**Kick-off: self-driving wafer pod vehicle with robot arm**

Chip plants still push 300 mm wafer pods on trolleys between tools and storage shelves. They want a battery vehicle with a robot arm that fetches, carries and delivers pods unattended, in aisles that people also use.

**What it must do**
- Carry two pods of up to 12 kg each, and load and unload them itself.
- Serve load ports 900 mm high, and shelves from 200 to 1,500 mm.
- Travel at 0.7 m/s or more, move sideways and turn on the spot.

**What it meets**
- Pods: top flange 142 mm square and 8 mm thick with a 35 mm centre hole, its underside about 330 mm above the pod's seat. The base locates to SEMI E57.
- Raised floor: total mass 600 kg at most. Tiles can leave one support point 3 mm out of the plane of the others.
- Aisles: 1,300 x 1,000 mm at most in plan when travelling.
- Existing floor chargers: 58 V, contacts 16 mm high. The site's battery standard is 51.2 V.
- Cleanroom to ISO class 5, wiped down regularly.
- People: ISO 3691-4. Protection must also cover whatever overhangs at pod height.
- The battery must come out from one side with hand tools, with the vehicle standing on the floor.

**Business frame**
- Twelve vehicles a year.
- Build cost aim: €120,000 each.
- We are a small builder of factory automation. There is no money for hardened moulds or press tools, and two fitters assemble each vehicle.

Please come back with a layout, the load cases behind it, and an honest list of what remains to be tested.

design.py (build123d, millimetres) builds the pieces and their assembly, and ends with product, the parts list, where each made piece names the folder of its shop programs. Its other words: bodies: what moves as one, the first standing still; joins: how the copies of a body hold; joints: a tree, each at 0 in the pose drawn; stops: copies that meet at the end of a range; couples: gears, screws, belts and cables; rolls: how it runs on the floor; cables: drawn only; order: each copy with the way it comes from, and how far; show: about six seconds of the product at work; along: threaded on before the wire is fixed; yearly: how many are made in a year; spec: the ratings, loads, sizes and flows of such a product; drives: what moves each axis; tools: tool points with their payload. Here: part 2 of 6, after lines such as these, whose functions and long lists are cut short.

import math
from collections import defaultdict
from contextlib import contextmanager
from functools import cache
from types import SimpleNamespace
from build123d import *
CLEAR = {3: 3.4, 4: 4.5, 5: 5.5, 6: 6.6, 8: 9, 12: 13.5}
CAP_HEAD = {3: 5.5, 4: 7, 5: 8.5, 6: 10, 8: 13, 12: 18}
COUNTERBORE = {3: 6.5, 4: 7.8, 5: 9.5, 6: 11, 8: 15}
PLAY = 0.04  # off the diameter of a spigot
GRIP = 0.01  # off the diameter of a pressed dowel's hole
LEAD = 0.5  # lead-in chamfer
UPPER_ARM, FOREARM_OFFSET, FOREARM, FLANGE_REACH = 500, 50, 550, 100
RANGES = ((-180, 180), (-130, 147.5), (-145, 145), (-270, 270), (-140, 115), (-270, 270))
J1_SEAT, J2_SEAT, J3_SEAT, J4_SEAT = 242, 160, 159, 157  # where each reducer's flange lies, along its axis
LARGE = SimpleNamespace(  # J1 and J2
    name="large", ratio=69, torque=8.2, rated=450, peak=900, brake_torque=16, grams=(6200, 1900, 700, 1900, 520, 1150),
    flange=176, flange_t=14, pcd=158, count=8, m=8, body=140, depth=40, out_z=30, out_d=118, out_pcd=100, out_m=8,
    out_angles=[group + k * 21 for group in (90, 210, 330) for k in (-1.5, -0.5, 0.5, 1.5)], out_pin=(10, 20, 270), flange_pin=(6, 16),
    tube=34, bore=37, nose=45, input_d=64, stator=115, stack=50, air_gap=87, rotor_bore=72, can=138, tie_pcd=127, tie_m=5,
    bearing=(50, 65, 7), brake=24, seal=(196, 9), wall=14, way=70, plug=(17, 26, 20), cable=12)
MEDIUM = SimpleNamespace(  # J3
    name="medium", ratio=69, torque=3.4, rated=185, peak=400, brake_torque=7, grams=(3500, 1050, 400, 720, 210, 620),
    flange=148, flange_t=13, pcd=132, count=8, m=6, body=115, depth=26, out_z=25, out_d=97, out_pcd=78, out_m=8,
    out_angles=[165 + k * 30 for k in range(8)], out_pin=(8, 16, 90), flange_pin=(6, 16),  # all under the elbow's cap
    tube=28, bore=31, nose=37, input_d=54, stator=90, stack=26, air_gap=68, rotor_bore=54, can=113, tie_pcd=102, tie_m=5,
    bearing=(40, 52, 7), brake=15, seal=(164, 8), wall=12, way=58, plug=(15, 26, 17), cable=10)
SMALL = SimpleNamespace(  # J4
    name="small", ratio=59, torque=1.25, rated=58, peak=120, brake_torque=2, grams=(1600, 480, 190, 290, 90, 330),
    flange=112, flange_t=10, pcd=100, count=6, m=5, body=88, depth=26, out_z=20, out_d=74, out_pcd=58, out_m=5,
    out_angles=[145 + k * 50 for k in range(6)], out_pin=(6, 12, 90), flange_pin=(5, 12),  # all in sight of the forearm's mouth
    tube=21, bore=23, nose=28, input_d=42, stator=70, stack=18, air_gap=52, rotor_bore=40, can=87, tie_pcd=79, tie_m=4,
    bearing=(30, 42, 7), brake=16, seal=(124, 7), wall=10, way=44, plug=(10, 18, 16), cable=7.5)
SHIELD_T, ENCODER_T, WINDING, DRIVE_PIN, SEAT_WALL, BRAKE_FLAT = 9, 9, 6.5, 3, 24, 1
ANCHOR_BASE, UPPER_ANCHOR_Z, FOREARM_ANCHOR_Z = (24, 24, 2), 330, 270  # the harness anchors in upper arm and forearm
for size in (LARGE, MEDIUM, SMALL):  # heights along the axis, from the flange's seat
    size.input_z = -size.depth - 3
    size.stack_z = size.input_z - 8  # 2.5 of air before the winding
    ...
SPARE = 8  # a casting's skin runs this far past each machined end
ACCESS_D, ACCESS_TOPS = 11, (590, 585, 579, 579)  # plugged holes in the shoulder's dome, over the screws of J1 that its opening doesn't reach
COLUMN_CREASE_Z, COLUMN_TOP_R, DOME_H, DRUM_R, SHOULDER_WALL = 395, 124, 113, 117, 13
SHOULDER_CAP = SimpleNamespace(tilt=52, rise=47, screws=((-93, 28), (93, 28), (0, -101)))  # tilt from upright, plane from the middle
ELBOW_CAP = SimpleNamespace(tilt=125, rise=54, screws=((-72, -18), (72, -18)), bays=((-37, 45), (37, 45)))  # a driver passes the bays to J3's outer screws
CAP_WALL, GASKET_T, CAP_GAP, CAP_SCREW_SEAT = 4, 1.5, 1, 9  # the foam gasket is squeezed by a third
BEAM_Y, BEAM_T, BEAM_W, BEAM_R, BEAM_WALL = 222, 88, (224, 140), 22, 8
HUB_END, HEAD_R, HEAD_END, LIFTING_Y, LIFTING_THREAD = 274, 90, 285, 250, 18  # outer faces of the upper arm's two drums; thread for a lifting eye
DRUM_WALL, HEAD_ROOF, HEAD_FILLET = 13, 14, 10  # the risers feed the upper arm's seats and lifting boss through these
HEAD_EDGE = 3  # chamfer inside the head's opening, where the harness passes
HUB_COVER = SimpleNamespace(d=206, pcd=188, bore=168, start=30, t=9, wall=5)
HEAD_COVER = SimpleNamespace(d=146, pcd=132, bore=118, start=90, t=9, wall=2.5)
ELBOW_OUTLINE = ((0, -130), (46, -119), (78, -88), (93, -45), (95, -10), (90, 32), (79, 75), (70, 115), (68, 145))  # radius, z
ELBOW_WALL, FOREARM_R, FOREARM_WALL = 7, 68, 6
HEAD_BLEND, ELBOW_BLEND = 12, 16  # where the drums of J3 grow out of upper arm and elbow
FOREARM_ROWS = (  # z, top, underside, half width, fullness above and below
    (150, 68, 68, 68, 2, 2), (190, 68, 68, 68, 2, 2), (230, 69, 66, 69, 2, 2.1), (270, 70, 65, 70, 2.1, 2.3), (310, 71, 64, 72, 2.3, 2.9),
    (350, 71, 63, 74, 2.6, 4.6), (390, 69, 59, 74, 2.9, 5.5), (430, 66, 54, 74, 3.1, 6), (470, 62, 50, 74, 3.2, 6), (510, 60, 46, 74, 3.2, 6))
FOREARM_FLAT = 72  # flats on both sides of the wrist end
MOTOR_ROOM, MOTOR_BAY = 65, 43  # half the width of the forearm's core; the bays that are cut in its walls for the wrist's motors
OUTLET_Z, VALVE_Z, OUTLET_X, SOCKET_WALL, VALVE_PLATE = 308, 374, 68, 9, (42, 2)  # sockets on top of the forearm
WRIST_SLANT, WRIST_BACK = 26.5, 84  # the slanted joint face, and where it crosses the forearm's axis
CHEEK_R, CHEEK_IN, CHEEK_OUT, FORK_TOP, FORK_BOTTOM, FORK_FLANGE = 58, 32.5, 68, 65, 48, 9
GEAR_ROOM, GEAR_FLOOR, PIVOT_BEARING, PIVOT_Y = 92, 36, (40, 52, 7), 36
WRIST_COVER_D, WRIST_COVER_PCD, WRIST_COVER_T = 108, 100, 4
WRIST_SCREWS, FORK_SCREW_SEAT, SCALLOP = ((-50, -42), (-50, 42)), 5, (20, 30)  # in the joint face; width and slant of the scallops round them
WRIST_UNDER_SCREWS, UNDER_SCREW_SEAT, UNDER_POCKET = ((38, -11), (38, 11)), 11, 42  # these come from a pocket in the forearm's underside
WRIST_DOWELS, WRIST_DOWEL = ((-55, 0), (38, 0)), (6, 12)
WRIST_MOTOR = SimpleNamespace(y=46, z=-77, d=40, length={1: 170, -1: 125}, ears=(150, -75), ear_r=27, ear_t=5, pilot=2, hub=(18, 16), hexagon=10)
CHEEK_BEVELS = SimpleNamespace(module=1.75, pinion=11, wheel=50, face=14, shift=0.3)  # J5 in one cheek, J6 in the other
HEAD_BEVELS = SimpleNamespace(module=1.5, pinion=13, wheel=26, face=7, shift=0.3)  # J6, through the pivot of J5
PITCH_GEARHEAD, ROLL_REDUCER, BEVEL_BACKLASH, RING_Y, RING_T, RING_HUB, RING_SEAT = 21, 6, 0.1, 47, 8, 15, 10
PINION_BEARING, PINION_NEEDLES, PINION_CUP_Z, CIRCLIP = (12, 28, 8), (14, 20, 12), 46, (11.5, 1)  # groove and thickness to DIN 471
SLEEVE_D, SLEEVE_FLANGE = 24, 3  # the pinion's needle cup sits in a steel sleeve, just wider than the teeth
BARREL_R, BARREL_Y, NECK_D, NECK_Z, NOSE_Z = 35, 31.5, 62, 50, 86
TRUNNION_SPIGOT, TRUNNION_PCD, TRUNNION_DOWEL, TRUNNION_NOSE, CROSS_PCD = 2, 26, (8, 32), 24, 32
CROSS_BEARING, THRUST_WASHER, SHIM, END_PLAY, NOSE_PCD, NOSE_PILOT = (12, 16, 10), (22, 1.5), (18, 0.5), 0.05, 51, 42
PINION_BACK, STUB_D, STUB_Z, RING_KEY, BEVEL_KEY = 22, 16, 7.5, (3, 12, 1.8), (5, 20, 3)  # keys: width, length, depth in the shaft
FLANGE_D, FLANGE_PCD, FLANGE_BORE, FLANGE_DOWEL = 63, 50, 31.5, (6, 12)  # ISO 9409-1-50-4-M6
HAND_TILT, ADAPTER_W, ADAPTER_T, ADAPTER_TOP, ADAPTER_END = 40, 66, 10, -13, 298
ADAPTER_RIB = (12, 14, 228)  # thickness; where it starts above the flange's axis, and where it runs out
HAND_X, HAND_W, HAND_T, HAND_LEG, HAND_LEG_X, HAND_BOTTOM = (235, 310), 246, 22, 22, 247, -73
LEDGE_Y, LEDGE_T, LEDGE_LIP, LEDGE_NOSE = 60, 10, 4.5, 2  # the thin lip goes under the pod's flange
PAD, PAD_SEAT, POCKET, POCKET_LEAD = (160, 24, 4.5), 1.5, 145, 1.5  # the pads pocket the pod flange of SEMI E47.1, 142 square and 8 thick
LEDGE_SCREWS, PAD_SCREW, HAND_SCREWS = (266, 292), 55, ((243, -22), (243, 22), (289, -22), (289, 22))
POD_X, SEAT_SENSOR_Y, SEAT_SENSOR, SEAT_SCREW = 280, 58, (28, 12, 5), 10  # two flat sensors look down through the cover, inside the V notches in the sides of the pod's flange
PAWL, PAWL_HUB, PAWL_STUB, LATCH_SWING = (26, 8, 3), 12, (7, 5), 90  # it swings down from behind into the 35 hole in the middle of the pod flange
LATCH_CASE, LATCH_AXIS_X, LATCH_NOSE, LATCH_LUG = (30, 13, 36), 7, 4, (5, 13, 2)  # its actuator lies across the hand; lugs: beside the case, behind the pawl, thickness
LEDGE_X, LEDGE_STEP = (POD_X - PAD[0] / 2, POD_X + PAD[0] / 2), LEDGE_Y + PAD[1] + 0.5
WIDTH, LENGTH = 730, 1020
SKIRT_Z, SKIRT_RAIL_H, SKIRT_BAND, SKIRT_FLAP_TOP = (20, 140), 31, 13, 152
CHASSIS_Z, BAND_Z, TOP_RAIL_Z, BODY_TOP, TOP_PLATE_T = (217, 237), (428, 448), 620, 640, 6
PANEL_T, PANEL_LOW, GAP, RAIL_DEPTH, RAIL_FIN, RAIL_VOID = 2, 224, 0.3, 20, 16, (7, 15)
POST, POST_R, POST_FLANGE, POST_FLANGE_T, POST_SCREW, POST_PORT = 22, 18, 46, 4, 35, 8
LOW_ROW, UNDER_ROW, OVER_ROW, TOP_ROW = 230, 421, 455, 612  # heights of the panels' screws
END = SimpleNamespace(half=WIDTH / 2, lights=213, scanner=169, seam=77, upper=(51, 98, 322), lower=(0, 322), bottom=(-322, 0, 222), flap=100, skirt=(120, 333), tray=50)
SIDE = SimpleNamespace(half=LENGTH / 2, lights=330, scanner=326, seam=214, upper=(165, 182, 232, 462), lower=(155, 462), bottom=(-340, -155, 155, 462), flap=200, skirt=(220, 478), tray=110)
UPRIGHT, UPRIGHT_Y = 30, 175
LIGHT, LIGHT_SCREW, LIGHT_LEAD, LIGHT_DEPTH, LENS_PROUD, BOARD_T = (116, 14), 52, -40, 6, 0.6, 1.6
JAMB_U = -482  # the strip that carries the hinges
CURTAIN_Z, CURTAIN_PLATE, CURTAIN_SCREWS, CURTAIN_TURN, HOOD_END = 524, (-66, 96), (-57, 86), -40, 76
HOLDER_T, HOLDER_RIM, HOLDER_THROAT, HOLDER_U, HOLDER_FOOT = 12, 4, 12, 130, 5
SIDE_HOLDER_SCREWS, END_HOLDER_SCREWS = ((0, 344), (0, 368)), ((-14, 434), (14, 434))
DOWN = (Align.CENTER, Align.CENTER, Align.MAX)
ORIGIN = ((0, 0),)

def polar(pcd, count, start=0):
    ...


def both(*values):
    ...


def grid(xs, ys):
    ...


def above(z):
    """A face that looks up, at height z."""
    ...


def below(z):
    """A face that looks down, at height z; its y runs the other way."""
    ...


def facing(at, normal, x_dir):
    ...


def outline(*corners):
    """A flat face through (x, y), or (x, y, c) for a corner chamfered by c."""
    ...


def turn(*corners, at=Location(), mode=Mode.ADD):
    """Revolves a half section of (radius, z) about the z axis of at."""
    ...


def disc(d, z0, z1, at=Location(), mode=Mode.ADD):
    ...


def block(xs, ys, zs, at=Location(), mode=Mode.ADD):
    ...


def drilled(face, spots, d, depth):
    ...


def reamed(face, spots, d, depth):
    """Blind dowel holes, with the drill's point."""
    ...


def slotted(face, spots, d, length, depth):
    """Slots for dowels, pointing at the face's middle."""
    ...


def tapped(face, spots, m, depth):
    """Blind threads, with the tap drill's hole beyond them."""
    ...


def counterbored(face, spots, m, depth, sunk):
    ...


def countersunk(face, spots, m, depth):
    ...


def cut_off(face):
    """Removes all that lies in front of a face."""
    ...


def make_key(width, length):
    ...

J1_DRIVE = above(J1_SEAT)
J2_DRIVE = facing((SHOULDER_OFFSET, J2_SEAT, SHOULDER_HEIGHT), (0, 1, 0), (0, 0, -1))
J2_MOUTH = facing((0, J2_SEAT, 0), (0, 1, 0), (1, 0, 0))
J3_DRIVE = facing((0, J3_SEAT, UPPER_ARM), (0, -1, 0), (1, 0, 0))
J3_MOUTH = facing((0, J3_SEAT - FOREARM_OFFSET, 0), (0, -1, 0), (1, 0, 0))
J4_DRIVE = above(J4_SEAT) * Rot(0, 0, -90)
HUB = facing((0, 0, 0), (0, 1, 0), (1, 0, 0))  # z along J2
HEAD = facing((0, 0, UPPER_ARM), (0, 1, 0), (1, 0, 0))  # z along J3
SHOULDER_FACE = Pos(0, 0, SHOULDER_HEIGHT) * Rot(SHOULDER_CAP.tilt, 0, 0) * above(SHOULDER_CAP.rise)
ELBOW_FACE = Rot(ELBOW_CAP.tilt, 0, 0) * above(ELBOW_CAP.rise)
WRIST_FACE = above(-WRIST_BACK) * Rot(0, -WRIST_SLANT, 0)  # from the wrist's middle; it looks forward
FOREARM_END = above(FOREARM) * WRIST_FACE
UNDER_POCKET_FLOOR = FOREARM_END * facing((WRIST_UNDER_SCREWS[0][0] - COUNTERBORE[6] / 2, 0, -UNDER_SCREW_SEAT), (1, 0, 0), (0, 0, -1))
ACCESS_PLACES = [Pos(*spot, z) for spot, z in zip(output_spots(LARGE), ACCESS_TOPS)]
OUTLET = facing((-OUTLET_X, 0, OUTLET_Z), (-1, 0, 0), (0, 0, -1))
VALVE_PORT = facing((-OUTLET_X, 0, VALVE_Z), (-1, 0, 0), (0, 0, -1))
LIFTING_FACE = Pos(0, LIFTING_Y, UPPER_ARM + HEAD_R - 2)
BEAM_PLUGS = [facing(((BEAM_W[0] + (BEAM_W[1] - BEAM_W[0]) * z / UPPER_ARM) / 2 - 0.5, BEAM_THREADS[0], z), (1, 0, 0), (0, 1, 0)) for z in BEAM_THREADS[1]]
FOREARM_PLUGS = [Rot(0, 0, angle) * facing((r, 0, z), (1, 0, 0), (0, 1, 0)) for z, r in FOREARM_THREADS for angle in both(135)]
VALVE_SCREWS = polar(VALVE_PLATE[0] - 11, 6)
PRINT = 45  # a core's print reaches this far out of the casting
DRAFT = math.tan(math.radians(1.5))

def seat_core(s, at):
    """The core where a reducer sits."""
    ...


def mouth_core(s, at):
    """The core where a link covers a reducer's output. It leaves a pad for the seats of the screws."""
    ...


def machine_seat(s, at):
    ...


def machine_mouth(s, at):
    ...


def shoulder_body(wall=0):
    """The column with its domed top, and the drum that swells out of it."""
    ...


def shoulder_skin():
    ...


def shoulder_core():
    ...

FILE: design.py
@cache
def make_shoulder():
    with BuildPart() as shoulder:
        add(shoulder_skin())
        add(shoulder_core(), mode=Mode.SUBTRACT)
        cut_off(SHOULDER_FACE)
        machine_mouth(LARGE, J1_DRIVE)
        machine_seat(LARGE, J2_DRIVE)
        tapped(SHOULDER_FACE, SHOULDER_CAP.screws, 5, 9)
        for place in ACCESS_PLACES:
            drilled(place * above(10), ORIGIN, ACCESS_D, 30)
    return shoulder.part


def beam_section(z, wall):
    """Its sides lean in from the middle, for draft."""
    half, high = (BEAM_W[0] + (BEAM_W[1] - BEAM_W[0]) * z / UPPER_ARM) / 2 - wall, BEAM_T / 2 - wall
    lean = high * DRAFT
    face = outline((half, 0), (half - lean, high), (lean - half, high), (-half, 0), (lean - half, -high), (half - lean, -high))
    return Pos(0, BEAM_Y, z) * face.fillet_2d(BEAM_R - wall, [v for v in face.vertices() if abs(v.Y) > 1]).outer_wire()


def drum(r, start, end, edge, at):
    """A drum with a rounded outer edge, tapering both ways from the beam's middle."""
    face = outline((0, start), (r - (BEAM_Y - start) * DRAFT, start), (r, BEAM_Y), (r - (end - BEAM_Y) * DRAFT, end), (0, end))
    face = face.fillet_2d(edge, [v for v in face.vertices() if v.X > 1 and v.Y > end - 1])
    revolve(at * Plane.XZ.location * face, Axis(at))


@cache
def upper_arm_skin():
    with BuildPart() as skin:
        add(Solid.make_loft([beam_section(z, 0) for z in (0, UPPER_ARM)], ruled=True))
        drum(DRUM_R + 1, J2_SEAT - SPARE, HUB_END - 4, 12, HUB)
        drum(HEAD_R + 1.5, J3_SEAT - SPARE, HEAD_END - 3, 16, HEAD)
        fillet(skin.edges(Select.NEW), HEAD_BLEND)
        for cover, end, at in ((HUB_COVER, HUB_END, HUB), (HEAD_COVER, HEAD_END, HEAD)):
            turn((0, end - 8), (cover.d / 2 + 1, end - 8), (cover.d / 2, end + SPARE), (0, end + SPARE), at=at)
    return skin.part


@cache
def upper_arm_core():
    with BuildPart() as core:
        add(Solid.make_loft([beam_section(z, BEAM_WALL) for z in (70, UPPER_ARM - 35)], ruled=True))
        block((-130, 130), (J2_SEAT, J2_SEAT + LARGE.inner_z + 2), (0, DRUM_R - 6), mode=Mode.SUBTRACT)
        disc(2 * (DRUM_R - DRUM_WALL), J2_SEAT + LARGE.inner_z, HUB_END - 18, HUB)
        drum(HEAD_R + 1 - DRUM_WALL, J3_SEAT + SEAT_WALL, HEAD_END - HEAD_ROOF, HEAD_FILLET, HEAD)
        edge = HEAD_COVER.bore / 2 + HEAD_EDGE
        turn((0, 0), (edge, 0), (edge - 3 * HEAD_EDGE, 3 * HEAD_EDGE), (0, 3 * HEAD_EDGE), at=HEAD * above(HEAD_END - HEAD_ROOF))
        block(both(14), (-16, HEAD_END - HEAD_ROOF - LIFTING_Y), (-LIFTING_THREAD, 0), LIFTING_FACE, Mode.SUBTRACT)
        mouth_core(LARGE, J2_MOUTH)
        seat_core(MEDIUM, J3_DRIVE)
        for cover, end, at in ((HUB_COVER, HUB_END, HUB), (HEAD_COVER, HEAD_END, HEAD)):
            turn((0, end - 25), (cover.bore / 2 - 3, end - 25), (cover.bore / 2 - 5, end + PRINT), (0, end + PRINT), at=at)
    return core.part


def cover_spots(cover):
    return polar(cover.pcd, 3, -cover.start)


@cache
def make_upper_arm():
    with BuildPart() as arm:
        add(upper_arm_skin())
        add(upper_arm_core(), mode=Mode.SUBTRACT)
        machine_mouth(LARGE, J2_MOUTH)
        machine_seat(MEDIUM, J3_DRIVE)
        for cover, end, at in ((HUB_COVER, HUB_END, HUB), (HEAD_COVER, HEAD_END, HEAD)):
            turn((0, end - 21), (cover.bore / 2, end - 21), (cover.bore / 2, end - 1), (cover.bore / 2 + 1, end), (cover.d / 2 + 4, end), (cover.d / 2 + 4, end + SPARE + 1), (0, end + SPARE + 1),
                 at=at, mode=Mode.SUBTRACT)
            tapped(at * above(end), cover_spots(cover), 5, 8)
        drilled(LIFTING_FACE * above(4), ORIGIN, 26, 4)
        drilled(LIFTING_FACE, ORIGIN, 12, LIFTING_THREAD)
        for place in BEAM_PLUGS:
            drilled(place * above(2), ORIGIN, 6, 14)
    return arm.part


def make_round_cover(cover):
    """Its spigot carries an O-ring of 2 mm cord. It is hollow, to give the harness room to bend."""
    spigot, rim, roof = cover.bore / 2 - 0.1, cover.d / 2, cover.t - cover.wall
    with BuildPart() as lid:
        face = outline((0, roof), (spigot - 5, roof), (spigot - 5, -7), (spigot, -7, 0.8), (spigot, -5), (spigot - 1.5, -5), (spigot - 1.5, -2.2), (spigot, -2.2), (spigot, 0),
                       (rim, 0), (rim, cover.t), (0, cover.t))
        revolve(Plane.XZ * face.fillet_2d(5 if cover is HUB_COVER else 3, [v for v in face.vertices() if v.X > spigot and v.Y > 1]), Axis.Z)
        counterbored(above(cover.t), cover_spots(cover), 5, cover.t, 3)
    return lid.part


@cache
def elbow_body(wall=0):
    """An egg about J4, with the drum of J3 on its side."""
    with BuildPart() as body:
        r, end = FOREARM_R - wall, J4_SEAT + SPARE
        points = [(radius - wall * min(radius / 90, 1) if z < 0 else radius - wall, z + wall * min(max(-z - 45, 0) / 80, 1)) for radius, z in ELBOW_OUTLINE]
        with BuildSketch(Plane.XZ):
            with BuildLine():
                Spline(*points, tangents=((1, 0), (0, 1)), tangent_scalars=(1, 1))
                Polyline(points[-1], (r, end), (0, end), points[0])
            make_face()
        revolve(axis=Axis.Z)
        turn((0, -SPARE), (HEAD_R - wall, -SPARE), (HEAD_R - wall, 50), (HEAD_R - 6 - wall, 105), (0, 105), at=J3_MOUTH)
    return body.part


@cache
def elbow_skin():
    with BuildPart() as skin:
        add(elbow_body())
        fillet([edge for edge in skin.edges().filter_by(GeomType.BSPLINE) if (edge @ 0.5).Y > 20], ELBOW_BLEND)
    return skin.part


@cache
def elbow_core():
    with BuildPart() as core:
        add(elbow_body(ELBOW_WALL))
        cut_off(J3_MOUTH * below(MEDIUM.inner_z))
        cut_off(J4_DRIVE * above(-SEAT_WALL + 4))
        cut_off(ELBOW_FACE * above(-13))
        mouth_core(MEDIUM, J3_MOUTH)
        seat_core(SMALL, J4_DRIVE)
        with BuildSketch(Plane(ELBOW_FACE).offset(-20)):  # the opening under the cap
            with Locations((0, -18)):
                RectangleRounded(120, 150, 56)
            with Locations(*ELBOW_CAP.bays):
                Circle(12)
        extrude(amount=20 + PRINT)
    return core.part


@cache
def make_elbow():
    with BuildPart() as elbow:
        add(elbow_skin())
        add(elbow_core(), mode=Mode.SUBTRACT)
        cut_off(ELBOW_FACE)
        machine_mouth(MEDIUM, J3_MOUTH)
        machine_seat(SMALL, J4_DRIVE)
        tapped(ELBOW_FACE, ELBOW_CAP.screws, 5, 9)
    return elbow.part


def domed_cap(body, face, cap):
    """The part of a link's skin beyond its slanted face, drawn from that face."""
    with BuildPart() as room:
        add(face.inverse() * body(CAP_WALL))
        cut_off(below(-3))
        with Locations(*cap.screws):
            Cylinder(9.5, 200, mode=Mode.SUBTRACT)
    with BuildPart() as dome:
        add(face.inverse() * body())
        cut_off(below(CAP_GAP))
        add(room.part, mode=Mode.SUBTRACT)
        for spot in cap.screws:  # collars that limit the gasket's squeeze
            disc(12, 0, CAP_GAP, Pos(*spot))
        counterbored(above(100), cap.screws, 5, 100, 100 - CAP_SCREW_SEAT)
    return dome.part


@cache
def make_shoulder_cap():
    return domed_cap(shoulder_body, SHOULDER_FACE, SHOULDER_CAP)


@cache
def make_elbow_cap():
    return domed_cap(elbow_body, ELBOW_FACE, ELBOW_CAP)


def cap_gasket(cap):
    with BuildPart() as gasket:
        rim = cap.faces().filter_by(Plane.XY).group_by(Axis.Z)[1].sort_by(SortBy.AREA)[-1]
        extrude(above(-CAP_GAP) * rim, amount=GASKET_T, dir=(0, 0, 1))
    return gasket.part


def make_shoulder_gasket():
    return cap_gasket(make_shoulder_cap())


def make_elbow_gasket():
    return cap_gasket(make_elbow_cap())


def forearm_section(z, top, under, half, full_top, full_under, wall=0):
    """Two halves that lean in from y = 0, for draft."""
    edges = []
    for side in (1, -1):
        points = []
        for k in range(17):
            angle = math.pi * k / 16
            reach, power = (under - wall, full_under) if k < 8 else (top - wall, full_top)
            c, s = math.cos(angle), math.sin(angle)
            scale = (abs(c) ** power + abs(s) ** power) ** (-1 / power)
            y = (half - wall) * s * scale
            points.append(Vector((reach - y * DRAFT * min(power - 2, 1)) * c * scale, side * y, z))
        edges.append(Edge.make_spline(points, [Vector(-DRAFT, side, 0), Vector(-DRAFT, -side, 0)], parameters=list(range(17))))
    return Wire(edges)


@cache
def forearm_skin():
    with BuildPart() as skin:
        add(Solid.make_loft([forearm_section(*row) for row in FOREARM_ROWS]))
        for side in (1, -1):
            cut_off(facing((0, side * FOREARM_FLAT, 0), (0, side, 0), (1, 0, 0)))
    return skin.part


@cache
def forearm_core():
    with BuildPart() as core:
        add(Solid.make_loft([forearm_section(z, top, under, min(half, MOTOR_ROOM + FOREARM_WALL), *full, wall=FOREARM_WALL) for z, top, under, half, *full in FOREARM_ROWS]))
        cut_off(below(J4_SEAT + SMALL.inner_z))
        cut_off(FOREARM_END * above(-18))
        block((-80, SOCKET_WALL - OUTLET_X), (-18, 18), (FOREARM_ANCHOR_Z - 15, VALVE_Z + 24), mode=Mode.SUBTRACT)
        mouth_core(SMALL, J4_DRIVE)
        with BuildSketch(Plane.XY.offset(FOREARM - 150)), Locations((3, 0)):  # the opening that the wrist's motors pass through
            RectangleRounded(67, 2 * MOTOR_ROOM + 0.4, 21)
        extrude(amount=150 - WRIST_BACK + PRINT + 15)
        with BuildSketch(Plane(UNDER_POCKET_FLOOR).offset(-FOREARM_WALL)), Locations((-UNDER_SCREW_SEAT - 15, 0)):  # the wall round the pocket of the wrist's lower screws
            RectangleRounded(100, UNDER_POCKET + 2 * FOREARM_WALL, 4, align=(Align.MIN, Align.CENTER))
        extrude(amount=40, mode=Mode.SUBTRACT)
    return core.part


@cache
def make_forearm():
    with BuildPart() as forearm:
        add(forearm_skin())
        add(forearm_core(), mode=Mode.SUBTRACT)
        cut_off(FOREARM_END)
        machine_mouth(SMALL, J4_DRIVE)
        for side, length in WRIST_MOTOR.length.items():
            drilled(above(FOREARM), [(0, side * WRIST_MOTOR.y)], MOTOR_BAY, length + 5 - WRIST_MOTOR.z)
        tapped(FOREARM_END, WRIST_SCREWS, 6, 13)
        with BuildSketch(Plane(UNDER_POCKET_FLOOR)):
            RectangleRounded(80, UNDER_POCKET, 4.5, align=(Align.MIN, Align.CENTER))
        extrude(amount=30, mode=Mode.SUBTRACT)
        drilled(FOREARM_END, WRIST_UNDER_SCREWS, CLEAR[6], UNDER_SCREW_SEAT)
        reamed(FOREARM_END, WRIST_DOWELS, WRIST_DOWEL[0] - GRIP, WRIST_DOWEL[1] / 2 + 1)
        for port, face, m in ((OUTLET, 30, 20), (VALVE_PORT, VALVE_PLATE[0] + 2, 12)):
            drilled(port * above(8), ORIGIN, face, 8)
            drilled(port, ORIGIN, m, 14)
        tapped(VALVE_PORT, VALVE_SCREWS, 3, 5)
        for place in FOREARM_PLUGS:
            drilled(place * above(2), ORIGIN, 6, 14)
    return forearm.part


# ================================================================ wrist
# The fork is drawn from the wrist's middle along the forearm, the head and what it carries along the flange's axis.
SIDES = {1: facing((0, 0, 0), (0, 1, 0), (1, 0, 0)), -1: facing((0, 0, 0), (0, -1, 0), (1, 0, 0))}  # z runs out through a cheek
SWING_END = FLANGE_REACH + 3
PINION_SEAT = WRIST_MOTOR.pilot + PINION_BEARING[2]  # from the motor's face
PINION_BORES = ((PINION_BEARING[1] + 0.01, PINION_SEAT + SLEEVE_FLANGE), (SLEEVE_D + 0.01, -WRIST_MOTOR.z - 29))  # H7
PINION_SHOULDER = -WRIST_MOTOR.z - PINION_SEAT - SHIM[1]  # from the axis of J5
COVER_TURNS = {1: 15, -1: 50}


def motor_ears(side):
    m = WRIST_MOTOR
    return [(m.ear_r * math.cos(math.radians(a)), side * (m.y + m.ear_r * math.sin(math.radians(a)))) for a in m.ears]


def scallop_paths():
    """The middle line of each scallop, from beside its screw out through the fork's corner."""
    start, slant = (SCALLOP[0] - COUNTERBORE[6]) / 2, math.radians(SCALLOP[1])
    return [[(x - r * math.cos(slant), y + math.copysign(r, y) * math.sin(slant)) for r in (start, start + 24)] for x, y in WRIST_SCREWS]


def swing_faces():
    """The two faces of the web that the head nears at the ends of its range."""
    return [Rot(0, angle, 0) * facing((math.copysign(CHEEK_IN, angle), 0, 0), (-math.copysign(1, angle), 0, 0), (0, 0, 1)) for angle in RANGES[4]]

@cache
def make_wrist_fork():
    slope, motor = math.tan(math.radians(WRIST_SLANT)), WRIST_MOTOR
    top, bottom = (-FORK_TOP, -WRIST_BACK - FORK_TOP * slope), (FORK_BOTTOM, -WRIST_BACK + FORK_BOTTOM * slope)
    with BuildPart() as fork:
        with BuildSketch(Plane.XZ):
            with BuildLine():
                tangents = [(CHEEK_R * math.cos(a), CHEEK_R * math.sin(a)) for a in
                            (math.atan2(p[1], p[0]) + way * math.acos(CHEEK_R / math.hypot(*p)) for p, way in ((top, -1), (bottom, 1)))]
                Polyline(tangents[0], top, bottom, tangents[1])
                ThreePointArc(tangents[1], (0, CHEEK_R), tangents[0])
            make_face()
        extrude(amount=FOREARM_FLAT, both=True)
        for side in (1, -1):  # the flange and the upper corners follow the forearm
            block(both(150), (side * CHEEK_OUT, side * 80), (FORK_FLANGE, 200), WRIST_FACE, Mode.SUBTRACT)
            with BuildSketch(Plane(WRIST_FACE)):
                with BuildLine():
                    ThreePointArc((-73, side * 10), (-63, side * 48), (-28, side * FOREARM_FLAT))
                    Polyline((-28, side * FOREARM_FLAT), (-28, side * 80), (-90, side * 80), (-90, side * 10), (-73, side * 10))
                make_face()
            extrude(amount=90, mode=Mode.SUBTRACT)
        for face in swing_faces():
            with BuildSketch(Plane(face)), Locations((SWING_END - 100, 0)):
                RectangleRounded(200, 2 * CHEEK_IN, 11)
            extrude(amount=110, mode=Mode.SUBTRACT)
        for side, cheek in SIDES.items():
            seat, boss = PIVOT_BEARING[1] / 2 - 0.005, PIVOT_Y + PIVOT_BEARING[2]
            turn((0, CHEEK_IN - 1), (seat - 2, CHEEK_IN - 1), (seat - 2, PIVOT_Y), (seat, PIVOT_Y), (seat, boss - LEAD), (seat + LEAD, boss), (seat + 3, boss), (seat + 3, GEAR_FLOOR),
                 (GEAR_ROOM / 2, GEAR_FLOOR), (GEAR_ROOM / 2, CHEEK_OUT - LEAD), (GEAR_ROOM / 2 + LEAD, CHEEK_OUT), (0, CHEEK_OUT), at=cheek, mode=Mode.SUBTRACT)
            tapped(cheek * above(CHEEK_OUT), polar(WRIST_COVER_PCD, 2, COVER_TURNS[side]), 3, 6)
            with BuildSketch(Plane.XY.offset(motor.z)) as seat:
                with Locations((0, side * motor.y)):
                    Circle(motor.d / 2 + 0.3)
                for x, y in motor_ears(side):
                    add(Face(Wire(SlotCenterPoint((x / 2, (y + side * motor.y) / 2), (x, y), 13, mode=Mode.PRIVATE).edges())))
            extrude(amount=-45, mode=Mode.SUBTRACT)
            for d, depth in PINION_BORES:
                drilled(below(motor.z), [(0, -side * motor.y)], d, depth)
            tapped(below(motor.z), [(x, -y) for x, y in motor_ears(side)], 4, 9)
        for path in scallop_paths():
            with BuildSketch(Plane(WRIST_FACE).offset(FORK_SCREW_SEAT)):
                SlotArc(Edge.make_line(*path), SCALLOP[0])
            extrude(amount=55, mode=Mode.SUBTRACT)
        drilled(WRIST_FACE * above(FORK_SCREW_SEAT), WRIST_SCREWS, CLEAR[6], FORK_SCREW_SEAT)
        tapped(WRIST_FACE * below(0), WRIST_UNDER_SCREWS, 6, 11)
        reamed(WRIST_FACE * below(0), WRIST_DOWELS[1:], WRIST_DOWEL[0] + PLAY, WRIST_DOWEL[1] / 2 + 1)
        slotted(WRIST_FACE * below(0), WRIST_DOWELS[:1], WRIST_DOWEL[0] + PLAY, WRIST_DOWEL[0] + 3, WRIST_DOWEL[1] / 2 + 1)
    return fork.part


def make_wrist_cover():
    spigot = GEAR_ROOM / 2 - 0.1
    with BuildPart() as cover:
        turn((0, 0), (spigot - 5, 0), (spigot - 5, -6), (spigot, -6, LEAD), (spigot, -4.6), (spigot - 1.5, -4.6), (spigot - 1.5, -1.8), (spigot, -1.8), (spigot, 0),
             (WRIST_COVER_D / 2, 0), (WRIST_COVER_D / 2, WRIST_COVER_T, 0.6), (0, WRIST_COVER_T))
        countersunk(above(WRIST_COVER_T), polar(WRIST_COVER_PCD, 2), 3, WRIST_COVER_T)
    return cover.part


def make_wrist_motor(side):
    """Servo motor with brake and encoder, in its place behind the fork. Its pilot holds the pinion's bearing in."""
    m, pilot = WRIST_MOTOR, (PINION_BEARING[1] - PLAY) / 2
    back, room, floor = m.z - m.length[side], m.hub[0] / 2 + 0.3, m.z - m.hub[1] - 0.3
    with BuildPart() as motor:
        turn((0, back), (m.d / 2 - 3, back, 2), (m.d / 2 - 3, back + 22), (m.d / 2, back + 22), (m.d / 2, m.z), (pilot, m.z), (pilot, m.z + m.pilot, 0.3),
             (pilot - 3, m.z + m.pilot), (pilot - 3, m.z), (room, m.z), (room, floor), (0, floor), at=Pos(0, side * m.y))
        with Locations(*[(x, y, m.z) for x, y in motor_ears(side)]):
            Cylinder(5, m.ear_t, align=DOWN)
        for x, y in motor_ears(side):
            block((m.d / 2 - 2, m.ear_r), both(5), (m.z - m.ear_t, m.z), Pos(0, side * m.y) * Rot(0, 0, math.degrees(math.atan2(y - side * m.y, x))))
        drilled(above(m.z), motor_ears(side), CLEAR[4], m.ear_t)
    return motor.part


def make_wrist_motor_shaft():
    """Drawn from the axis of J5, like the pinion whose hexagon it takes."""
    m = WRIST_MOTOR
    with BuildPart() as shaft:
        disc(m.hub[0], 0.5 - m.z, m.hub[1] - m.z)
        with BuildSketch(Plane.XY.offset(-m.z)):
            RegularPolygon((m.hexagon + PLAY) / 2, 6, major_radius=False)
        extrude(amount=13, mode=Mode.SUBTRACT)
    return shaft.part


def bevel_cone(pair, gear):
    """Teeth, pitch angle, cone distance and profile shift of a pair's "pinion" or "wheel"."""
    teeth, mate = (pair.pinion, pair.wheel) if gear == "pinion" else (pair.wheel, pair.pinion)
    return teeth, math.atan2(teeth, mate), pair.module * math.hypot(teeth, mate) / 2, pair.shift * (1 if gear == "pinion" else -1)


def root_cone(pair, gear, apex=0):
    """(radius, z) of the root at the toe and at the heel, a little beyond the teeth."""
    _, angle, cone, shift = bevel_cone(pair, gear)
    depth = (1.25 - shift) * pair.module
    r, z = cone * math.sin(angle) - depth * math.cos(angle), cone * math.cos(angle) + depth * math.sin(angle)
    return [(r * share, apex + z * share) for share in (1 - (pair.face + 0.2) / cone, 1 + 0.2 / cone)]


def bevel_teeth(pair, gear, apex=0):
    """Straight 20 degree teeth that point at the apex, one of them on +x."""
    teeth, angle, cone, shift = bevel_cone(pair, gear)
    module, pressure, pitch_r = pair.module, math.radians(20), cone * math.tan(angle)  # of the spur gear on the back cone
    base, tip, root = pitch_r * math.cos(pressure), pitch_r + (1 + shift) * module, pitch_r - (1.25 - shift) * module - 0.3
    roll = lambda r: math.tan(math.acos(base / r)) - math.acos(base / r)
    half = lambda r: (module * (math.pi / 2 + 2 * shift * math.tan(pressure)) - BEVEL_BACKLASH / 2) / (2 * pitch_r) + roll(pitch_r) - roll(max(r, base))
    heel, outward, start, ends = Vector(math.sin(angle), 0, math.cos(angle)) * cone, Vector(math.cos(angle), 0, -math.sin(angle)), max(base, root), []
    for share in (1, 1 - pair.face / cone):
        spot = lambda r, side: (heel + outward * (r * math.cos(half(r)) - pitch_r) + Vector(0, side * r * math.sin(half(r)), 0)) * share
        edges = [Edge.make_three_point_arc(*[spot(r, side) for r in (start, (start + tip) / 2, tip)]) for side in (1, -1)]
        edges += [Edge.make_line(spot(r, 1), spot(r, -1)) for r in (tip, root)] + [Edge.make_line(spot(root, side), spot(start, side)) for side in (1, -1) if root < base]
        ends.append(Wire(edges))
    with Locations((0, 0, apex)), PolarLocations(0, teeth):
        add(Solid.make_loft(ends, ruled=True))


def make_cheek_pinion():
    """Drawn from its apex. It runs in needles close behind its teeth and in a ball bearing, which takes its thrust; its tail is a hexagon."""
    m, (toe, heel), (groove, t) = WRIST_MOTOR, root_cone(CHEEK_BEVELS, "pinion"), CIRCLIP
    journal, seat, clip_z = PINION_NEEDLES[0] / 2, PINION_BEARING[0] / 2 + 0.005, -m.z - m.pilot
    with BuildPart() as pinion:
        turn((0, toe[1]), toe, heel, (journal, PINION_CUP_Z - 1), (journal, PINION_SHOULDER, 0.3), (seat, PINION_SHOULDER), (seat, clip_z), (groove / 2, clip_z), (groove / 2, clip_z + t + 0.1),
             (seat, clip_z + t + 0.1), (seat, -m.z, 0.3), (0, -m.z))
        with BuildSketch(Plane.XY.offset(-m.z)):
            RegularPolygon(m.hexagon / 2, 6, major_radius=False)
        extrude(amount=12)
        bevel_teeth(CHEEK_BEVELS, "pinion")
    return pinion.part


def make_pinion_sleeve():
    """Drawn from the pinion's apex. Its cup is pressed in on the bench, from the front; the ball bearing's outer ring holds it by its flange."""
    front, back, cup_end = PINION_CUP_Z - LEAD, PINION_SHOULDER + SHIM[1], PINION_CUP_Z + PINION_NEEDLES[2] + LEAD
    seat, neck, outside, flange = PINION_NEEDLES[1] / 2 - 0.01, PINION_NEEDLES[0] / 2 + 1.5, (SLEEVE_D - PLAY / 2) / 2, PINION_BEARING[1] / 2 - 0.25  # N7 for the cup
    with BuildPart() as sleeve:
        turn((seat, front, 0.3), (outside, front, LEAD), (outside, back - SLEEVE_FLANGE), (flange, back - SLEEVE_FLANGE, 0.3), (flange, back, 0.3), (flange - 2.5, back),
             (flange - 2.5, back - 1.5), (neck, back - 1.5), (neck, cup_end), (seat, cup_end))
    return sleeve.part


TRUNNION_SCREWS, TRUNNION_PIN = polar(TRUNNION_PCD, 4, 45), [(TRUNNION_PCD / 2, 0)]
CROSS_SCREWS, NOSE_SCREWS = polar(CROSS_PCD, 4, 45), polar(NOSE_PCD, 4, 22.5)


def hub_keyway(bore, key, zs):
    width, _, depth = key
    block(both(width / 2), (0, bore / 2 + width - depth + 0.3), zs, mode=Mode.SUBTRACT)


def make_cheek_wheel(side):
    """Its teeth look inward, toward the pinion."""
    toe, heel = root_cone(CHEEK_BEVELS, "wheel", WRIST_MOTOR.y)
    bore, back, rim = (RING_SEAT + PLAY / 2) / 2, RING_Y + RING_T, CHEEK_OUT - 6.5
    with BuildPart() as ring:
        turn((bore, RING_Y), (26, RING_Y), toe, heel, (heel[0], rim, LEAD), (40, rim), (38, rim + 3), (26, rim + 3), (21, back), (bore, back))
        bevel_teeth(CHEEK_BEVELS, "wheel", WRIST_MOTOR.y)
        if side > 0:
            drilled(above(back), TRUNNION_SCREWS, CLEAR[6], RING_T)
            drilled(above(back), TRUNNION_PIN, TRUNNION_DOWEL[0] + 0.02, RING_T)
        else:
            turn((bore, back), (12, back), (12, RING_Y + RING_HUB, LEAD), (bore, RING_Y + RING_HUB))
            hub_keyway(RING_SEAT, RING_KEY, (RING_Y, RING_Y + RING_HUB))
    return ring.part


def make_wrist_head():
    room = NOSE_PILOT / 2
    with BuildPart() as head:
        with BuildSketch(Plane.XZ) as side:
            Circle(BARREL_R)
            Rectangle(NECK_D, BARREL_R, align=(Align.CENTER, Align.MIN))
            fillet([v for v in side.vertices() if 1 < v.Y < BARREL_R - 1], 12)
        extrude(amount=BARREL_Y, both=True)
        disc(NECK_D, BARREL_R, NECK_Z)
        turn((0, -room), (room, -room), (room, NECK_Z - LEAD), (room + LEAD, NECK_Z), (0, NECK_Z), mode=Mode.SUBTRACT)  # room for the bevel gears
        tapped(above(NECK_Z), NOSE_SCREWS, 4, 9)
        for cheek in SIDES.values():
            drilled(cheek * above(BARREL_Y), ORIGIN, PIVOT_BEARING[0] + PLAY, TRUNNION_SPIGOT)
        drilled(SIDES[1] * above(BARREL_Y), TRUNNION_SCREWS, 6, 16)
        drilled(SIDES[1] * above(BARREL_Y), TRUNNION_PIN, TRUNNION_DOWEL[0] - 3 * GRIP, 20)
        drilled(SIDES[-1] * above(BARREL_Y), CROSS_SCREWS, 3, 16)
        drilled(SIDES[-1] * above(BARREL_Y), ORIGIN, TRUNNION_NOSE + 0.5, 15)
    return head.part


def trunnion(bore_corners, collar_end):
    journal, collar = PIVOT_BEARING[0] / 2 + 0.005, PIVOT_Y + PIVOT_BEARING[2] + SHIM[1]
    turn((journal, BARREL_Y - TRUNNION_SPIGOT, LEAD), (journal, collar), (journal + 2, collar), (journal + 2, collar_end), *bore_corners)


def make_pitch_trunnion():
    with BuildPart() as pivot:
        trunnion([((RING_SEAT - PLAY / 2) / 2, RING_Y), ((RING_SEAT - PLAY / 2) / 2, RING_Y + 4, LEAD), (0, RING_Y + 4), (0, BARREL_Y - TRUNNION_SPIGOT)], RING_Y)
        drilled(above(RING_Y), TRUNNION_SCREWS, CLEAR[6], 20)
        drilled(above(RING_Y), TRUNNION_PIN, TRUNNION_DOWEL[0] + 0.02, 20)
    return pivot.part


SLEEVE_Y = (PINION_BACK + THRUST_WASHER[1] + END_PLAY, RING_Y - SHIM[1] - THRUST_WASHER[1] - END_PLAY)  # ends of the hollow trunnion
CROSS_SCREW_SEAT, CUP_SEAT = SLEEVE_Y[1] - 3.2, CROSS_BEARING[1] - 0.02  # N7, for the needle cups
INPUT_SHOULDER, INPUT_END, INPUT_D, OUTPUT_D = NECK_Z - 3, NECK_Z + 8, 22, 40  # of the reducer in the nose
RING_KEY_FLOOR = facing((0, RING_SEAT / 2 - RING_KEY[2], RING_Y + RING_HUB / 2), (0, 1, 0), (0, 0, 1))
BEVEL_KEY_FLOOR = facing((0, STUB_D / 2 - BEVEL_KEY[2], INPUT_SHOULDER - BEVEL_KEY[1] / 2 - 4), (0, 1, 0), (0, 0, 1))


def make_hollow_trunnion(bore=CUP_SEAT):
    seat, nose, (low, high) = bore / 2, TRUNNION_NOSE / 2, SLEEVE_Y
    with BuildPart() as pivot:
        trunnion([(seat, high, 0.3), (seat, low, 0.3), (nose, low, LEAD), (nose, BARREL_Y - TRUNNION_SPIGOT)], high)
        counterbored(above(high), CROSS_SCREWS, 3, high - BARREL_Y + TRUNNION_SPIGOT, high - CROSS_SCREW_SEAT)
    return pivot.part


def make_needle_cup(bore, d, length, needle, count, wall):
    with BuildPart() as cup:
        Cylinder(d / 2, length)
        fillet(cup.edges().filter_by(GeomType.CIRCLE), 0.8 * wall)  # drawn and rolled over
        Cylinder(d / 2 - wall, length - 2 * wall, mode=Mode.SUBTRACT)
        Cylinder(bore / 2 + 0.2 * needle, length, mode=Mode.SUBTRACT)  # the lips keep the cage in
    return Pos(0, 0, length / 2) * cup.part


def make_needles(bore, d, length, needle, count, wall):
    middle, room = (bore + needle) / 2, length - 2 * wall
    with BuildPart() as needles:
        Cylinder(middle + 0.25 * needle, room - 0.2)  # the cage
        Cylinder(middle - 0.2 * needle, room, mode=Mode.SUBTRACT)
        with PolarLocations(middle, count):
            Cylinder(needle / 2 - 0.01, room - 0.4 * needle - 0.6)
    return Pos(0, 0, length / 2) * needles.part


def keyway(floor, key):
    """A tight seat, P9, for a key of DIN 6885 A."""
    extrude(floor * make_key(key[0] - 2 * GRIP, key[1]).faces().sort_by(Axis.Z)[0], amount=key[0], dir=(0, 1, 0), mode=Mode.SUBTRACT)


def make_bevel_pinion():
    """With its shaft, which runs through the pitch pivot. The two pitch cones meet at the origin."""
    (toe, heel), r, seat, end = root_cone(HEAD_BEVELS, "pinion"), CROSS_BEARING[0] / 2, RING_SEAT / 2, RING_Y + RING_HUB - 0.5
    with BuildPart() as pinion:
        turn((0, toe[1]), toe, heel, (9.5, PINION_BACK - 0.5), (9.5, PINION_BACK), (r, PINION_BACK), (r, RING_Y), (seat, RING_Y), (seat, end, LEAD), (0, end))
        bevel_teeth(HEAD_BEVELS, "pinion")
        keyway(RING_KEY_FLOOR, RING_KEY)
        drilled(above(end), ORIGIN, 4, 10)
    return pinion.part


def make_bevel_gear():
    (toe, heel), bore, back = root_cone(HEAD_BEVELS, "wheel"), (STUB_D + PLAY) / 2, INPUT_SHOULDER - SHIM[1]
    with BuildPart() as gear:
        turn((bore, STUB_Z), (toe[0] - 1, STUB_Z), toe, heel, (heel[0] - 1.5, heel[1] + 3), (13, heel[1] + 5), (13, back, LEAD), (bore, back))
        bevel_teeth(HEAD_BEVELS, "wheel")
        hub_keyway(STUB_D, BEVEL_KEY, (STUB_Z, back))
    return gear.part


def make_roll_reducer_housing():
    """The wrist's nose is the case of the last reducer."""
    pilot, neck, room = (NOSE_PILOT - PLAY) / 2, INPUT_D / 2 + 0.3, OUTPUT_D / 2 + 0.3
    with BuildPart() as nose:
        turn((neck, INPUT_SHOULDER + 0.5), (pilot, INPUT_SHOULDER + 0.5, LEAD), (pilot, NECK_Z), (FLANGE_D / 2, NECK_Z, LEAD), (FLANGE_D / 2, NOSE_Z - 8, 0.3), (FLANGE_D / 2 - 0.6, NOSE_Z - 8),
             (FLANGE_D / 2 - 0.6, NOSE_Z, 1), (room, NOSE_Z), (room, INPUT_END), (neck, INPUT_END))
        counterbored(above(NOSE_Z), NOSE_SCREWS, 4, NOSE_Z - NECK_Z, 8)
    return nose.part


def make_roll_reducer_input():
    with BuildPart() as shaft:
        turn((0, STUB_Z + 0.5), (STUB_D / 2, STUB_Z + 0.5, LEAD), (STUB_D / 2, INPUT_SHOULDER), (INPUT_D / 2, INPUT_SHOULDER), (INPUT_D / 2, INPUT_END), (0, INPUT_END))
        drilled(below(STUB_Z + 0.5), ORIGIN, 6, 12)
        keyway(BEVEL_KEY_FLOOR, BEVEL_KEY)
    return shaft.part


def make_tool_flange():
    """The reducer's planet carrier ends in the flange."""
    r, pilot = OUTPUT_D / 2, FLANGE_BORE / 2 + 0.01
    with BuildPart() as flange:
        turn((0, INPUT_END + 0.3), (r, INPUT_END + 0.3), (r, NOSE_Z + 1), (FLANGE_D / 2, NOSE_Z + 1, LEAD), (FLANGE_D / 2, FLANGE_REACH, LEAD), (pilot, FLANGE_REACH, LEAD),
             (pilot, FLANGE_REACH - 6), (0, FLANGE_REACH - 6))
        drilled(above(FLANGE_REACH), polar(FLANGE_PCD, 4, 45), 6, 13)
        reamed(above(FLANGE_REACH), [(-FLANGE_PCD / 2, 0)], FLANGE_DOWEL[0] + 0.01, FLANGE_DOWEL[1] / 2 + 1)  # H7
        drilled(above(FLANGE_REACH), NOSE_SCREWS, CAP_HEAD[4] + 0.4, 13)  # to reach the nose's screws
    return flange.part


# ================================================================ hand
HAND_FLANGE = Rot(0, 90 + HAND_TILT, 0)  # the flange's axis, in the hand
HAND_TOP = ADAPTER_TOP - ADAPTER_T
HAND_FLOOR = HAND_TOP - HAND_T
HAND_INNER = HAND_W / 2 - HAND_LEG
HAND_COVER_SCREWS = grid([HAND_X[0] + 5, HAND_X[1] - 5], both(75))
HAND_BACK = facing((HAND_X[0], -50, HAND_TOP - 14), (-1, 0, 0), (0, 1, 0))
HAND_FRONT = facing((HAND_X[1], 35, HAND_TOP - 14), (1, 0, 0), (0, 1, 0))
HAND_ROOF = 8
LATCH_AXIS = facing((POD_X, 0, HAND_TOP - HAND_ROOF - LATCH_CASE[1] / 2), (0, 1, 0), (1, 0, 0))  # its y points down
LATCH_SCREWS = grid((POD_X + LATCH_AXIS_X - LATCH_CASE[0] - LATCH_LUG[0], POD_X + LATCH_AXIS_X + LATCH_LUG[0]), [-LATCH_LUG[1]])
SEAT_SENSORS = grid([POD_X], both(SEAT_SENSOR_Y))
SEAT_SCREWS = [(x + dx, y) for x, y in SEAT_SENSORS for dx in both(SEAT_SCREW)]
ADAPTER_HOLES, HAND_NOTCH = ((122, -19), (146, -18)), (11, 14, 5)
HAND_NOTCHES = grid(both(HAND_INNER + HAND_NOTCH[0] / 2), [HAND_FLOOR + 2 + HAND_NOTCH[1] / 2])
PADS = {side: Pos(POD_X, 0, HAND_BOTTOM + LEDGE_LIP) * Rot(0, 0, 90 - 90 * side) for side in (1, -1)}
PAD_SCREWS = grid(both(PAD_SCREW), [(POCKET / 2 + LEDGE_Y + PAD[1]) / 2])
CLIP_FACE, CLIP_REACH = HAND_FLANGE * facing((8, -ADAPTER_W / 2, FLANGE_REACH + ADAPTER_T / 2), (0, -1, 0), (0, 0, 1)), 11  # the hand's lead is fast at the adapter's foot


def make_hand_adapter():
    along, out = Vector(math.sin(math.radians(HAND_TILT)), math.cos(math.radians(HAND_TILT))), Vector(math.cos(math.radians(HAND_TILT)), -math.sin(math.radians(HAND_TILT)))
    back, front = out * FLANGE_REACH, out * (FLANGE_REACH + ADAPTER_T)
    corners = [back - along * 33, front - along * 33, front + along * ((HAND_TOP - front.Y) / along.Y), Vector(ADAPTER_END, HAND_TOP), Vector(ADAPTER_END, ADAPTER_TOP),
               back + along * ((ADAPTER_TOP - back.Y) / along.Y)]
    with BuildPart() as adapter:
        with BuildSketch(Plane.XZ) as side:
            Polygon(*corners, align=None)
            fillet(side.vertices().sort_by_distance(corners[2])[0], 14)
            fillet(side.vertices().sort_by_distance(corners[5])[0], 10)
        extrude(amount=ADAPTER_W / 2, both=True)
        rib = [front + along * ADAPTER_RIB[1], Vector(ADAPTER_RIB[2], HAND_TOP)]
        with BuildSketch(Plane.XZ) as web:
            Polygon(*corners[:2], *rib, *corners[3:], align=None)
            fillet([web.vertices().sort_by_distance(corner)[0] for corner in (*rib, corners[5])], 10)
        extrude(amount=ADAPTER_RIB[0] / 2, both=True)
        drilled(HAND_FLANGE * above(FLANGE_REACH + ADAPTER_T), polar(FLANGE_PCD, 4, 45), CLEAR[6], ADAPTER_T)
        reamed(HAND_FLANGE * below(FLANGE_REACH), [(-FLANGE_PCD / 2, 0)], FLANGE_DOWEL[0] - GRIP, FLANGE_DOWEL[1] / 2 + 1)
        drilled(HAND_FLANGE * below(FLANGE_REACH), ORIGIN, 20.02, ADAPTER_T)
        countersunk(above(ADAPTER_TOP), HAND_SCREWS, 5, ADAPTER_T)
        tapped(CLIP_FACE, ORIGIN, 3, 8)
        tapped(SIDES[-1] * above(ADAPTER_W / 2), ADAPTER_HOLES, 3, 8)
    return adapter.part


def make_lead_clip():
    with BuildPart() as clip:
        block((-4, CLIP_REACH), both(4), (0, 1.5))
        turn((5.5, -4), (7, -4), (7, 4), (5.5, 4), at=facing((CLIP_REACH, 0, 7), (0, 1, 0), (1, 0, 0)))
        drilled(above(1.5), ORIGIN, CLEAR[3], 1.5)
    return clip.part


def make_centring_ring():
    with BuildPart() as ring:
        turn((6, FLANGE_REACH - 5), (FLANGE_BORE / 2 - 0.01, FLANGE_REACH - 5, LEAD), (FLANGE_BORE / 2 - 0.01, FLANGE_REACH), (10 - 0.01, FLANGE_REACH), (10 - 0.01, FLANGE_REACH + 6, LEAD), (6, FLANGE_REACH + 6))
    return ring.part


def make_hand_body():
    with BuildPart() as body:
        with BuildSketch(Plane.XY.offset(HAND_FLOOR)), Locations((sum(HAND_X) / 2, 0)):
            RectangleRounded(HAND_X[1] - HAND_X[0], HAND_W, 4)
        extrude(amount=HAND_T)
        for side in (1, -1):
            with BuildSketch(Plane.XY.offset(HAND_FLOOR)) as leg:
                with Locations(((HAND_LEG_X + HAND_X[1]) / 2, side * (HAND_INNER + HAND_LEG / 2))):
                    RectangleRounded(HAND_X[1] - HAND_LEG_X, HAND_LEG, 4)
            extrude(amount=HAND_BOTTOM - HAND_FLOOR)
            counterbored(facing((0, side * HAND_W / 2, HAND_BOTTOM + LEDGE_T / 2), (0, side, 0), (1, 0, 0)), grid(LEDGE_SCREWS, [0]), 4, HAND_LEG, 5)
        with BuildSketch(Plane.XY.offset(HAND_FLOOR)), Locations((sum(HAND_X) / 2, 0)):
            RectangleRounded(HAND_X[1] - HAND_X[0] - 20, 164, 7)
        extrude(amount=HAND_T - HAND_ROOF, mode=Mode.SUBTRACT)
        tapped(above(HAND_TOP), HAND_SCREWS[:2], 5, 9)
        drilled(above(HAND_TOP), HAND_SCREWS[2:], 5, HAND_ROOF)
        drilled(above(HAND_TOP), LATCH_SCREWS, 3, HAND_ROOF)
        tapped(below(HAND_FLOOR), HAND_COVER_SCREWS, 3, 7)
        drilled(HAND_BACK, ORIGIN, 12, 11)
        drilled(HAND_FRONT, ORIGIN, 8, 11)
        with BuildSketch(Plane.YZ.offset(HAND_X[1])), Locations(*HAND_NOTCHES):
            RectangleRounded(*HAND_NOTCH[:2], 2.5)
        extrude(amount=-HAND_NOTCH[2], mode=Mode.SUBTRACT)
    return body.part


def make_hand_cover():
    with BuildPart() as cover:
        with BuildSketch(Plane.XY.offset(HAND_FLOOR - 3)):
            with Locations((sum(HAND_X) / 2, 0)):
                RectangleRounded(HAND_X[1] - HAND_X[0], 2 * HAND_INNER - 10, 3)
            window((POD_X - PAWL[0] - 1, POD_X + PAWL[1] / 2 + 0.2), both(PAWL[2] / 2 + 1), 1)  # its front end takes the pod's push on the pawl
            pierce(SEAT_SENSORS, 8.2)
        extrude(amount=3)
        countersunk(below(HAND_FLOOR - 3), HAND_COVER_SCREWS, 3, 3)
        drilled(above(HAND_FLOOR), SEAT_SCREWS, 3, 3)
    return cover.part


def ledge_blank(side):
    with BuildSketch(Plane.XY.offset(HAND_BOTTOM)) as plan:
        add(outline((LEDGE_X[0], side * LEDGE_Y), (LEDGE_X[1], side * LEDGE_Y), (LEDGE_X[1], side * HAND_INNER, 12), (LEDGE_X[0], side * HAND_INNER, 12)))
    extrude(plan.sketch, amount=LEDGE_T, dir=(0, 0, 1))


def nose(x, z, way, rise):
    """Bevels the end of a ledge or pad, as a lead-in."""
    with BuildSketch(Plane.XZ) as wedge:
        Polygon((x, z), (x - way * LEDGE_NOSE, z), (x, z + rise * LEDGE_NOSE), align=None)
    extrude(wedge.sketch, amount=HAND_W, both=True, mode=Mode.SUBTRACT)


def make_ledge(side):
    with BuildPart() as ledge:
        ledge_blank(side)
        block(LEDGE_X, (0, side * LEDGE_STEP), (HAND_BOTTOM + LEDGE_LIP, 0), mode=Mode.SUBTRACT)
        for x, end in zip(LEDGE_X, (-1, 1)):
            nose(x, HAND_BOTTOM, end, 1)
        tapped(facing((0, side * HAND_INNER, HAND_BOTTOM + LEDGE_T / 2), (0, side, 0), (1, 0, 0)), grid(LEDGE_SCREWS, [0]), 4, 10)
        drilled(PADS[side], PAD_SCREWS, 3, LEDGE_LIP)
    return ledge.part


def make_ledge_pad():
    """The pod's flange passes over its lips, and settles between them."""
    length, width, high = PAD
    with BuildPart() as pad:
        block(both(length / 2), (LEDGE_Y, LEDGE_Y + width), (0, high))
        for z, flare in ((PAD_SEAT, 0), (high - POCKET_LEAD, 0), (high, POCKET_LEAD)):
            with BuildSketch(Plane.XY.offset(z)):
                RectangleRounded(POCKET + 2 * flare, POCKET + 2 * flare, 4 + flare)
        loft(ruled=True, mode=Mode.SUBTRACT)
        for end in (-1, 1):
            nose(end * length / 2, high, end, -1)
        countersunk(above(high), PAD_SCREWS, 3, high)
    return pad.part


def make_latch_actuator():
    (w, t, length), (beside, behind, lug) = LATCH_CASE, LATCH_LUG
    roof = facing((LATCH_AXIS_X - w / 2, -t / 2, -behind), (0, 1, 0), (1, 0, 0))
    with BuildPart() as case:
        block((LATCH_AXIS_X - w, LATCH_AXIS_X), both(t / 2), (-LATCH_NOSE - length, -LATCH_NOSE))
        with BuildSketch(Plane(roof)):
            SlotOverall(w + 2 * beside + 8, 8)
        extrude(amount=lug)
        drilled(roof * above(lug), grid(both(w / 2 + beside), [0]), CLEAR[3], lug)
        drilled(above(-LATCH_NOSE), ORIGIN, 9.1, 8)
    return case.part


def make_latch_shaft():
    shoulder = -PAWL[2] / 2
    with BuildPart() as shaft:
        disc(9, -LATCH_NOSE - 7.9, shoulder)
        with BuildSketch(Plane.XY.offset(shoulder)):
            Circle(PAWL_STUB[0] / 2)
            Rectangle(*PAWL_STUB, mode=Mode.INTERSECT)
        extrude(amount=PAWL[2] - 0.2)
        drilled(above(-shoulder - 0.2), ORIGIN, 3, 7)
    return shaft.part


def make_latch_pawl():
    reach, width, t = PAWL
    with BuildPart() as pawl:
        with BuildSketch(Plane.XY.offset(-t / 2)):
            Circle(PAWL_HUB / 2)
            with Locations((0, reach / 2)):
                SlotOverall(reach, width, rotation=90)
            RectangleRounded(PAWL_STUB[0] + 0.2, PAWL_STUB[1] + 0.2, 1, mode=Mode.SUBTRACT)
        extrude(amount=t)
    return pawl.part


def make_seat_sensor():
    with BuildPart() as sensor:
        with BuildSketch():
            RectangleRounded(*SEAT_SENSOR[:2], 2)
        extrude(amount=SEAT_SENSOR[2])
        disc(7, -1.5, 0)  # its lens
        drilled(above(SEAT_SENSOR[2]), grid(both(SEAT_SCREW), [0]), CLEAR[3], SEAT_SENSOR[2])
    return sensor.part


# ================================================================ frame and panels
# A face of the vehicle has x along it, y up from the floor and z outward. Rails and panels are drawn in their face.
FRONT, RIGHT, BACK, LEFT = FACES = [Rot(0, 0, 90 * k) * facing((0, -(WIDTH if k % 2 else LENGTH) / 2, 0), (0, -1, 0), (1, 0, 0)) for k in range(4)]
KINDS = (END, SIDE, END, SIDE)
CORNERS = [face * facing((-kind.half, 0, 0), (0, 1, 0), (1, 0, 0)) for face, kind in zip(FACES, KINDS)]  # x and y point inward
SECTION = Plane(origin=(0, 0, 0), x_dir=(0, 0, -1), z_dir=(1, 0, 0))  # depth and height
REBATE, RAIL_BACK = above(-PANEL_T), above(-RAIL_DEPTH) * Rot(0, 180, 0)
REBATE_WALL, BACK_WALL = RAIL_VOID[0] - PANEL_T, RAIL_DEPTH - RAIL_VOID[1]
SKIRT_ROWS = (SKIRT_Z[0] + SKIRT_BAND, SKIRT_Z[1] - SKIRT_BAND)
SKIRT_FLIP = Pos(0, sum(SKIRT_Z)) * Rot(0, 0, 180)
TRAY_Z, SKIRT_WALL = SKIRT_Z[0] + SKIRT_RAIL_H, 8
TOP_PLATE_Z = BODY_TOP - TOP_PLATE_T


def back_spots(kind):
    """Where posts, uprights and scanner plates are screwed to a rail."""
    return both(kind.half - POST_SCREW, *[kind.scanner + u for u in CURTAIN_SCREWS], *[UPRIGHT_Y] * (kind is SIDE))


def upper_spots(kind):
    return both(*kind.upper, *[JAMB_U] * (kind is SIDE))


def void(low, high):
    with Locations((sum(RAIL_VOID) / 2, (low + high) / 2)):
        RectangleRounded(RAIL_VOID[1] - RAIL_VOID[0], high - low, 1, mode=Mode.SUBTRACT)


def top_rail(kind):
    low = TOP_RAIL_Z - RAIL_FIN
    with BuildPart() as rail:
        with BuildSketch(SECTION) as section:
            Polygon((PANEL_T, low), (RAIL_DEPTH, low), (RAIL_DEPTH, BODY_TOP), (0, BODY_TOP), (0, TOP_RAIL_Z), (PANEL_T, TOP_RAIL_Z), align=None)
            fillet(section.vertices().sort_by_distance((0, BODY_TOP))[0], POST_R)
            void(low + 3, TOP_RAIL_Z + 10)
            if kind is END:  # a ledge for the top plate
                with Locations((RAIL_DEPTH, TOP_PLATE_Z)):
                    Rectangle(6, 4, align=(Align.MIN, Align.MAX))
        extrude(amount=kind.half - POST, both=True)
        drilled(REBATE, grid(upper_spots(kind), [TOP_ROW]), 4, REBATE_WALL)
        drilled(RAIL_BACK, grid(back_spots(kind), [TOP_ROW]), 5, BACK_WALL)
    return rail.part


def make_end_top_rail():
    return top_rail(END)

def make_side_top_rail():
    return top_rail(SIDE)


def light_spots(kind):
    return grid(both(0, kind.lights), [sum(BAND_Z) / 2])


def middle_rail(kind):
    low, high = BAND_Z[0] - RAIL_FIN, BAND_Z[1] + RAIL_FIN
    with BuildPart() as rail:
        with BuildSketch(SECTION):
            Polygon((PANEL_T, low), (RAIL_DEPTH, low), (RAIL_DEPTH, high), (PANEL_T, high), (PANEL_T, BAND_Z[1]), (0, BAND_Z[1]), (0, BAND_Z[0]), (PANEL_T, BAND_Z[0]), align=None)
            void(low + 3, BAND_Z[0] - 1)
            void(BAND_Z[1] + 1, high - 3)
        extrude(amount=kind.half - POST, both=True)
        with BuildSketch(), Locations(*light_spots(kind)):
            RectangleRounded(LIGHT[0] + 0.6, LIGHT[1] + 0.6, 3.3)
        extrude(amount=-LIGHT_DEPTH, mode=Mode.SUBTRACT)
        for u, z in light_spots(kind):
            tapped(above(-LIGHT_DEPTH), grid([u - LIGHT_SCREW, u + LIGHT_SCREW], [z]), 3, 7)
            drilled(above(-LIGHT_DEPTH), [(u + LIGHT_LEAD, z)], 9, RAIL_DEPTH - LIGHT_DEPTH)
        drilled(REBATE, grid(upper_spots(kind), [OVER_ROW]) + grid(both(*kind.lower), [UNDER_ROW]), 4, REBATE_WALL)
        drilled(RAIL_BACK, grid(back_spots(kind), [OVER_ROW]), 5, BACK_WALL)
        if kind is END:
            tapped(RAIL_BACK, [(u + du, z) for u in both(HOLDER_U) for du, z in END_HOLDER_SCREWS], 5, 8)
    return rail.part


def make_end_middle_rail():
    return middle_rail(END)


def make_side_middle_rail():
    return middle_rail(SIDE)
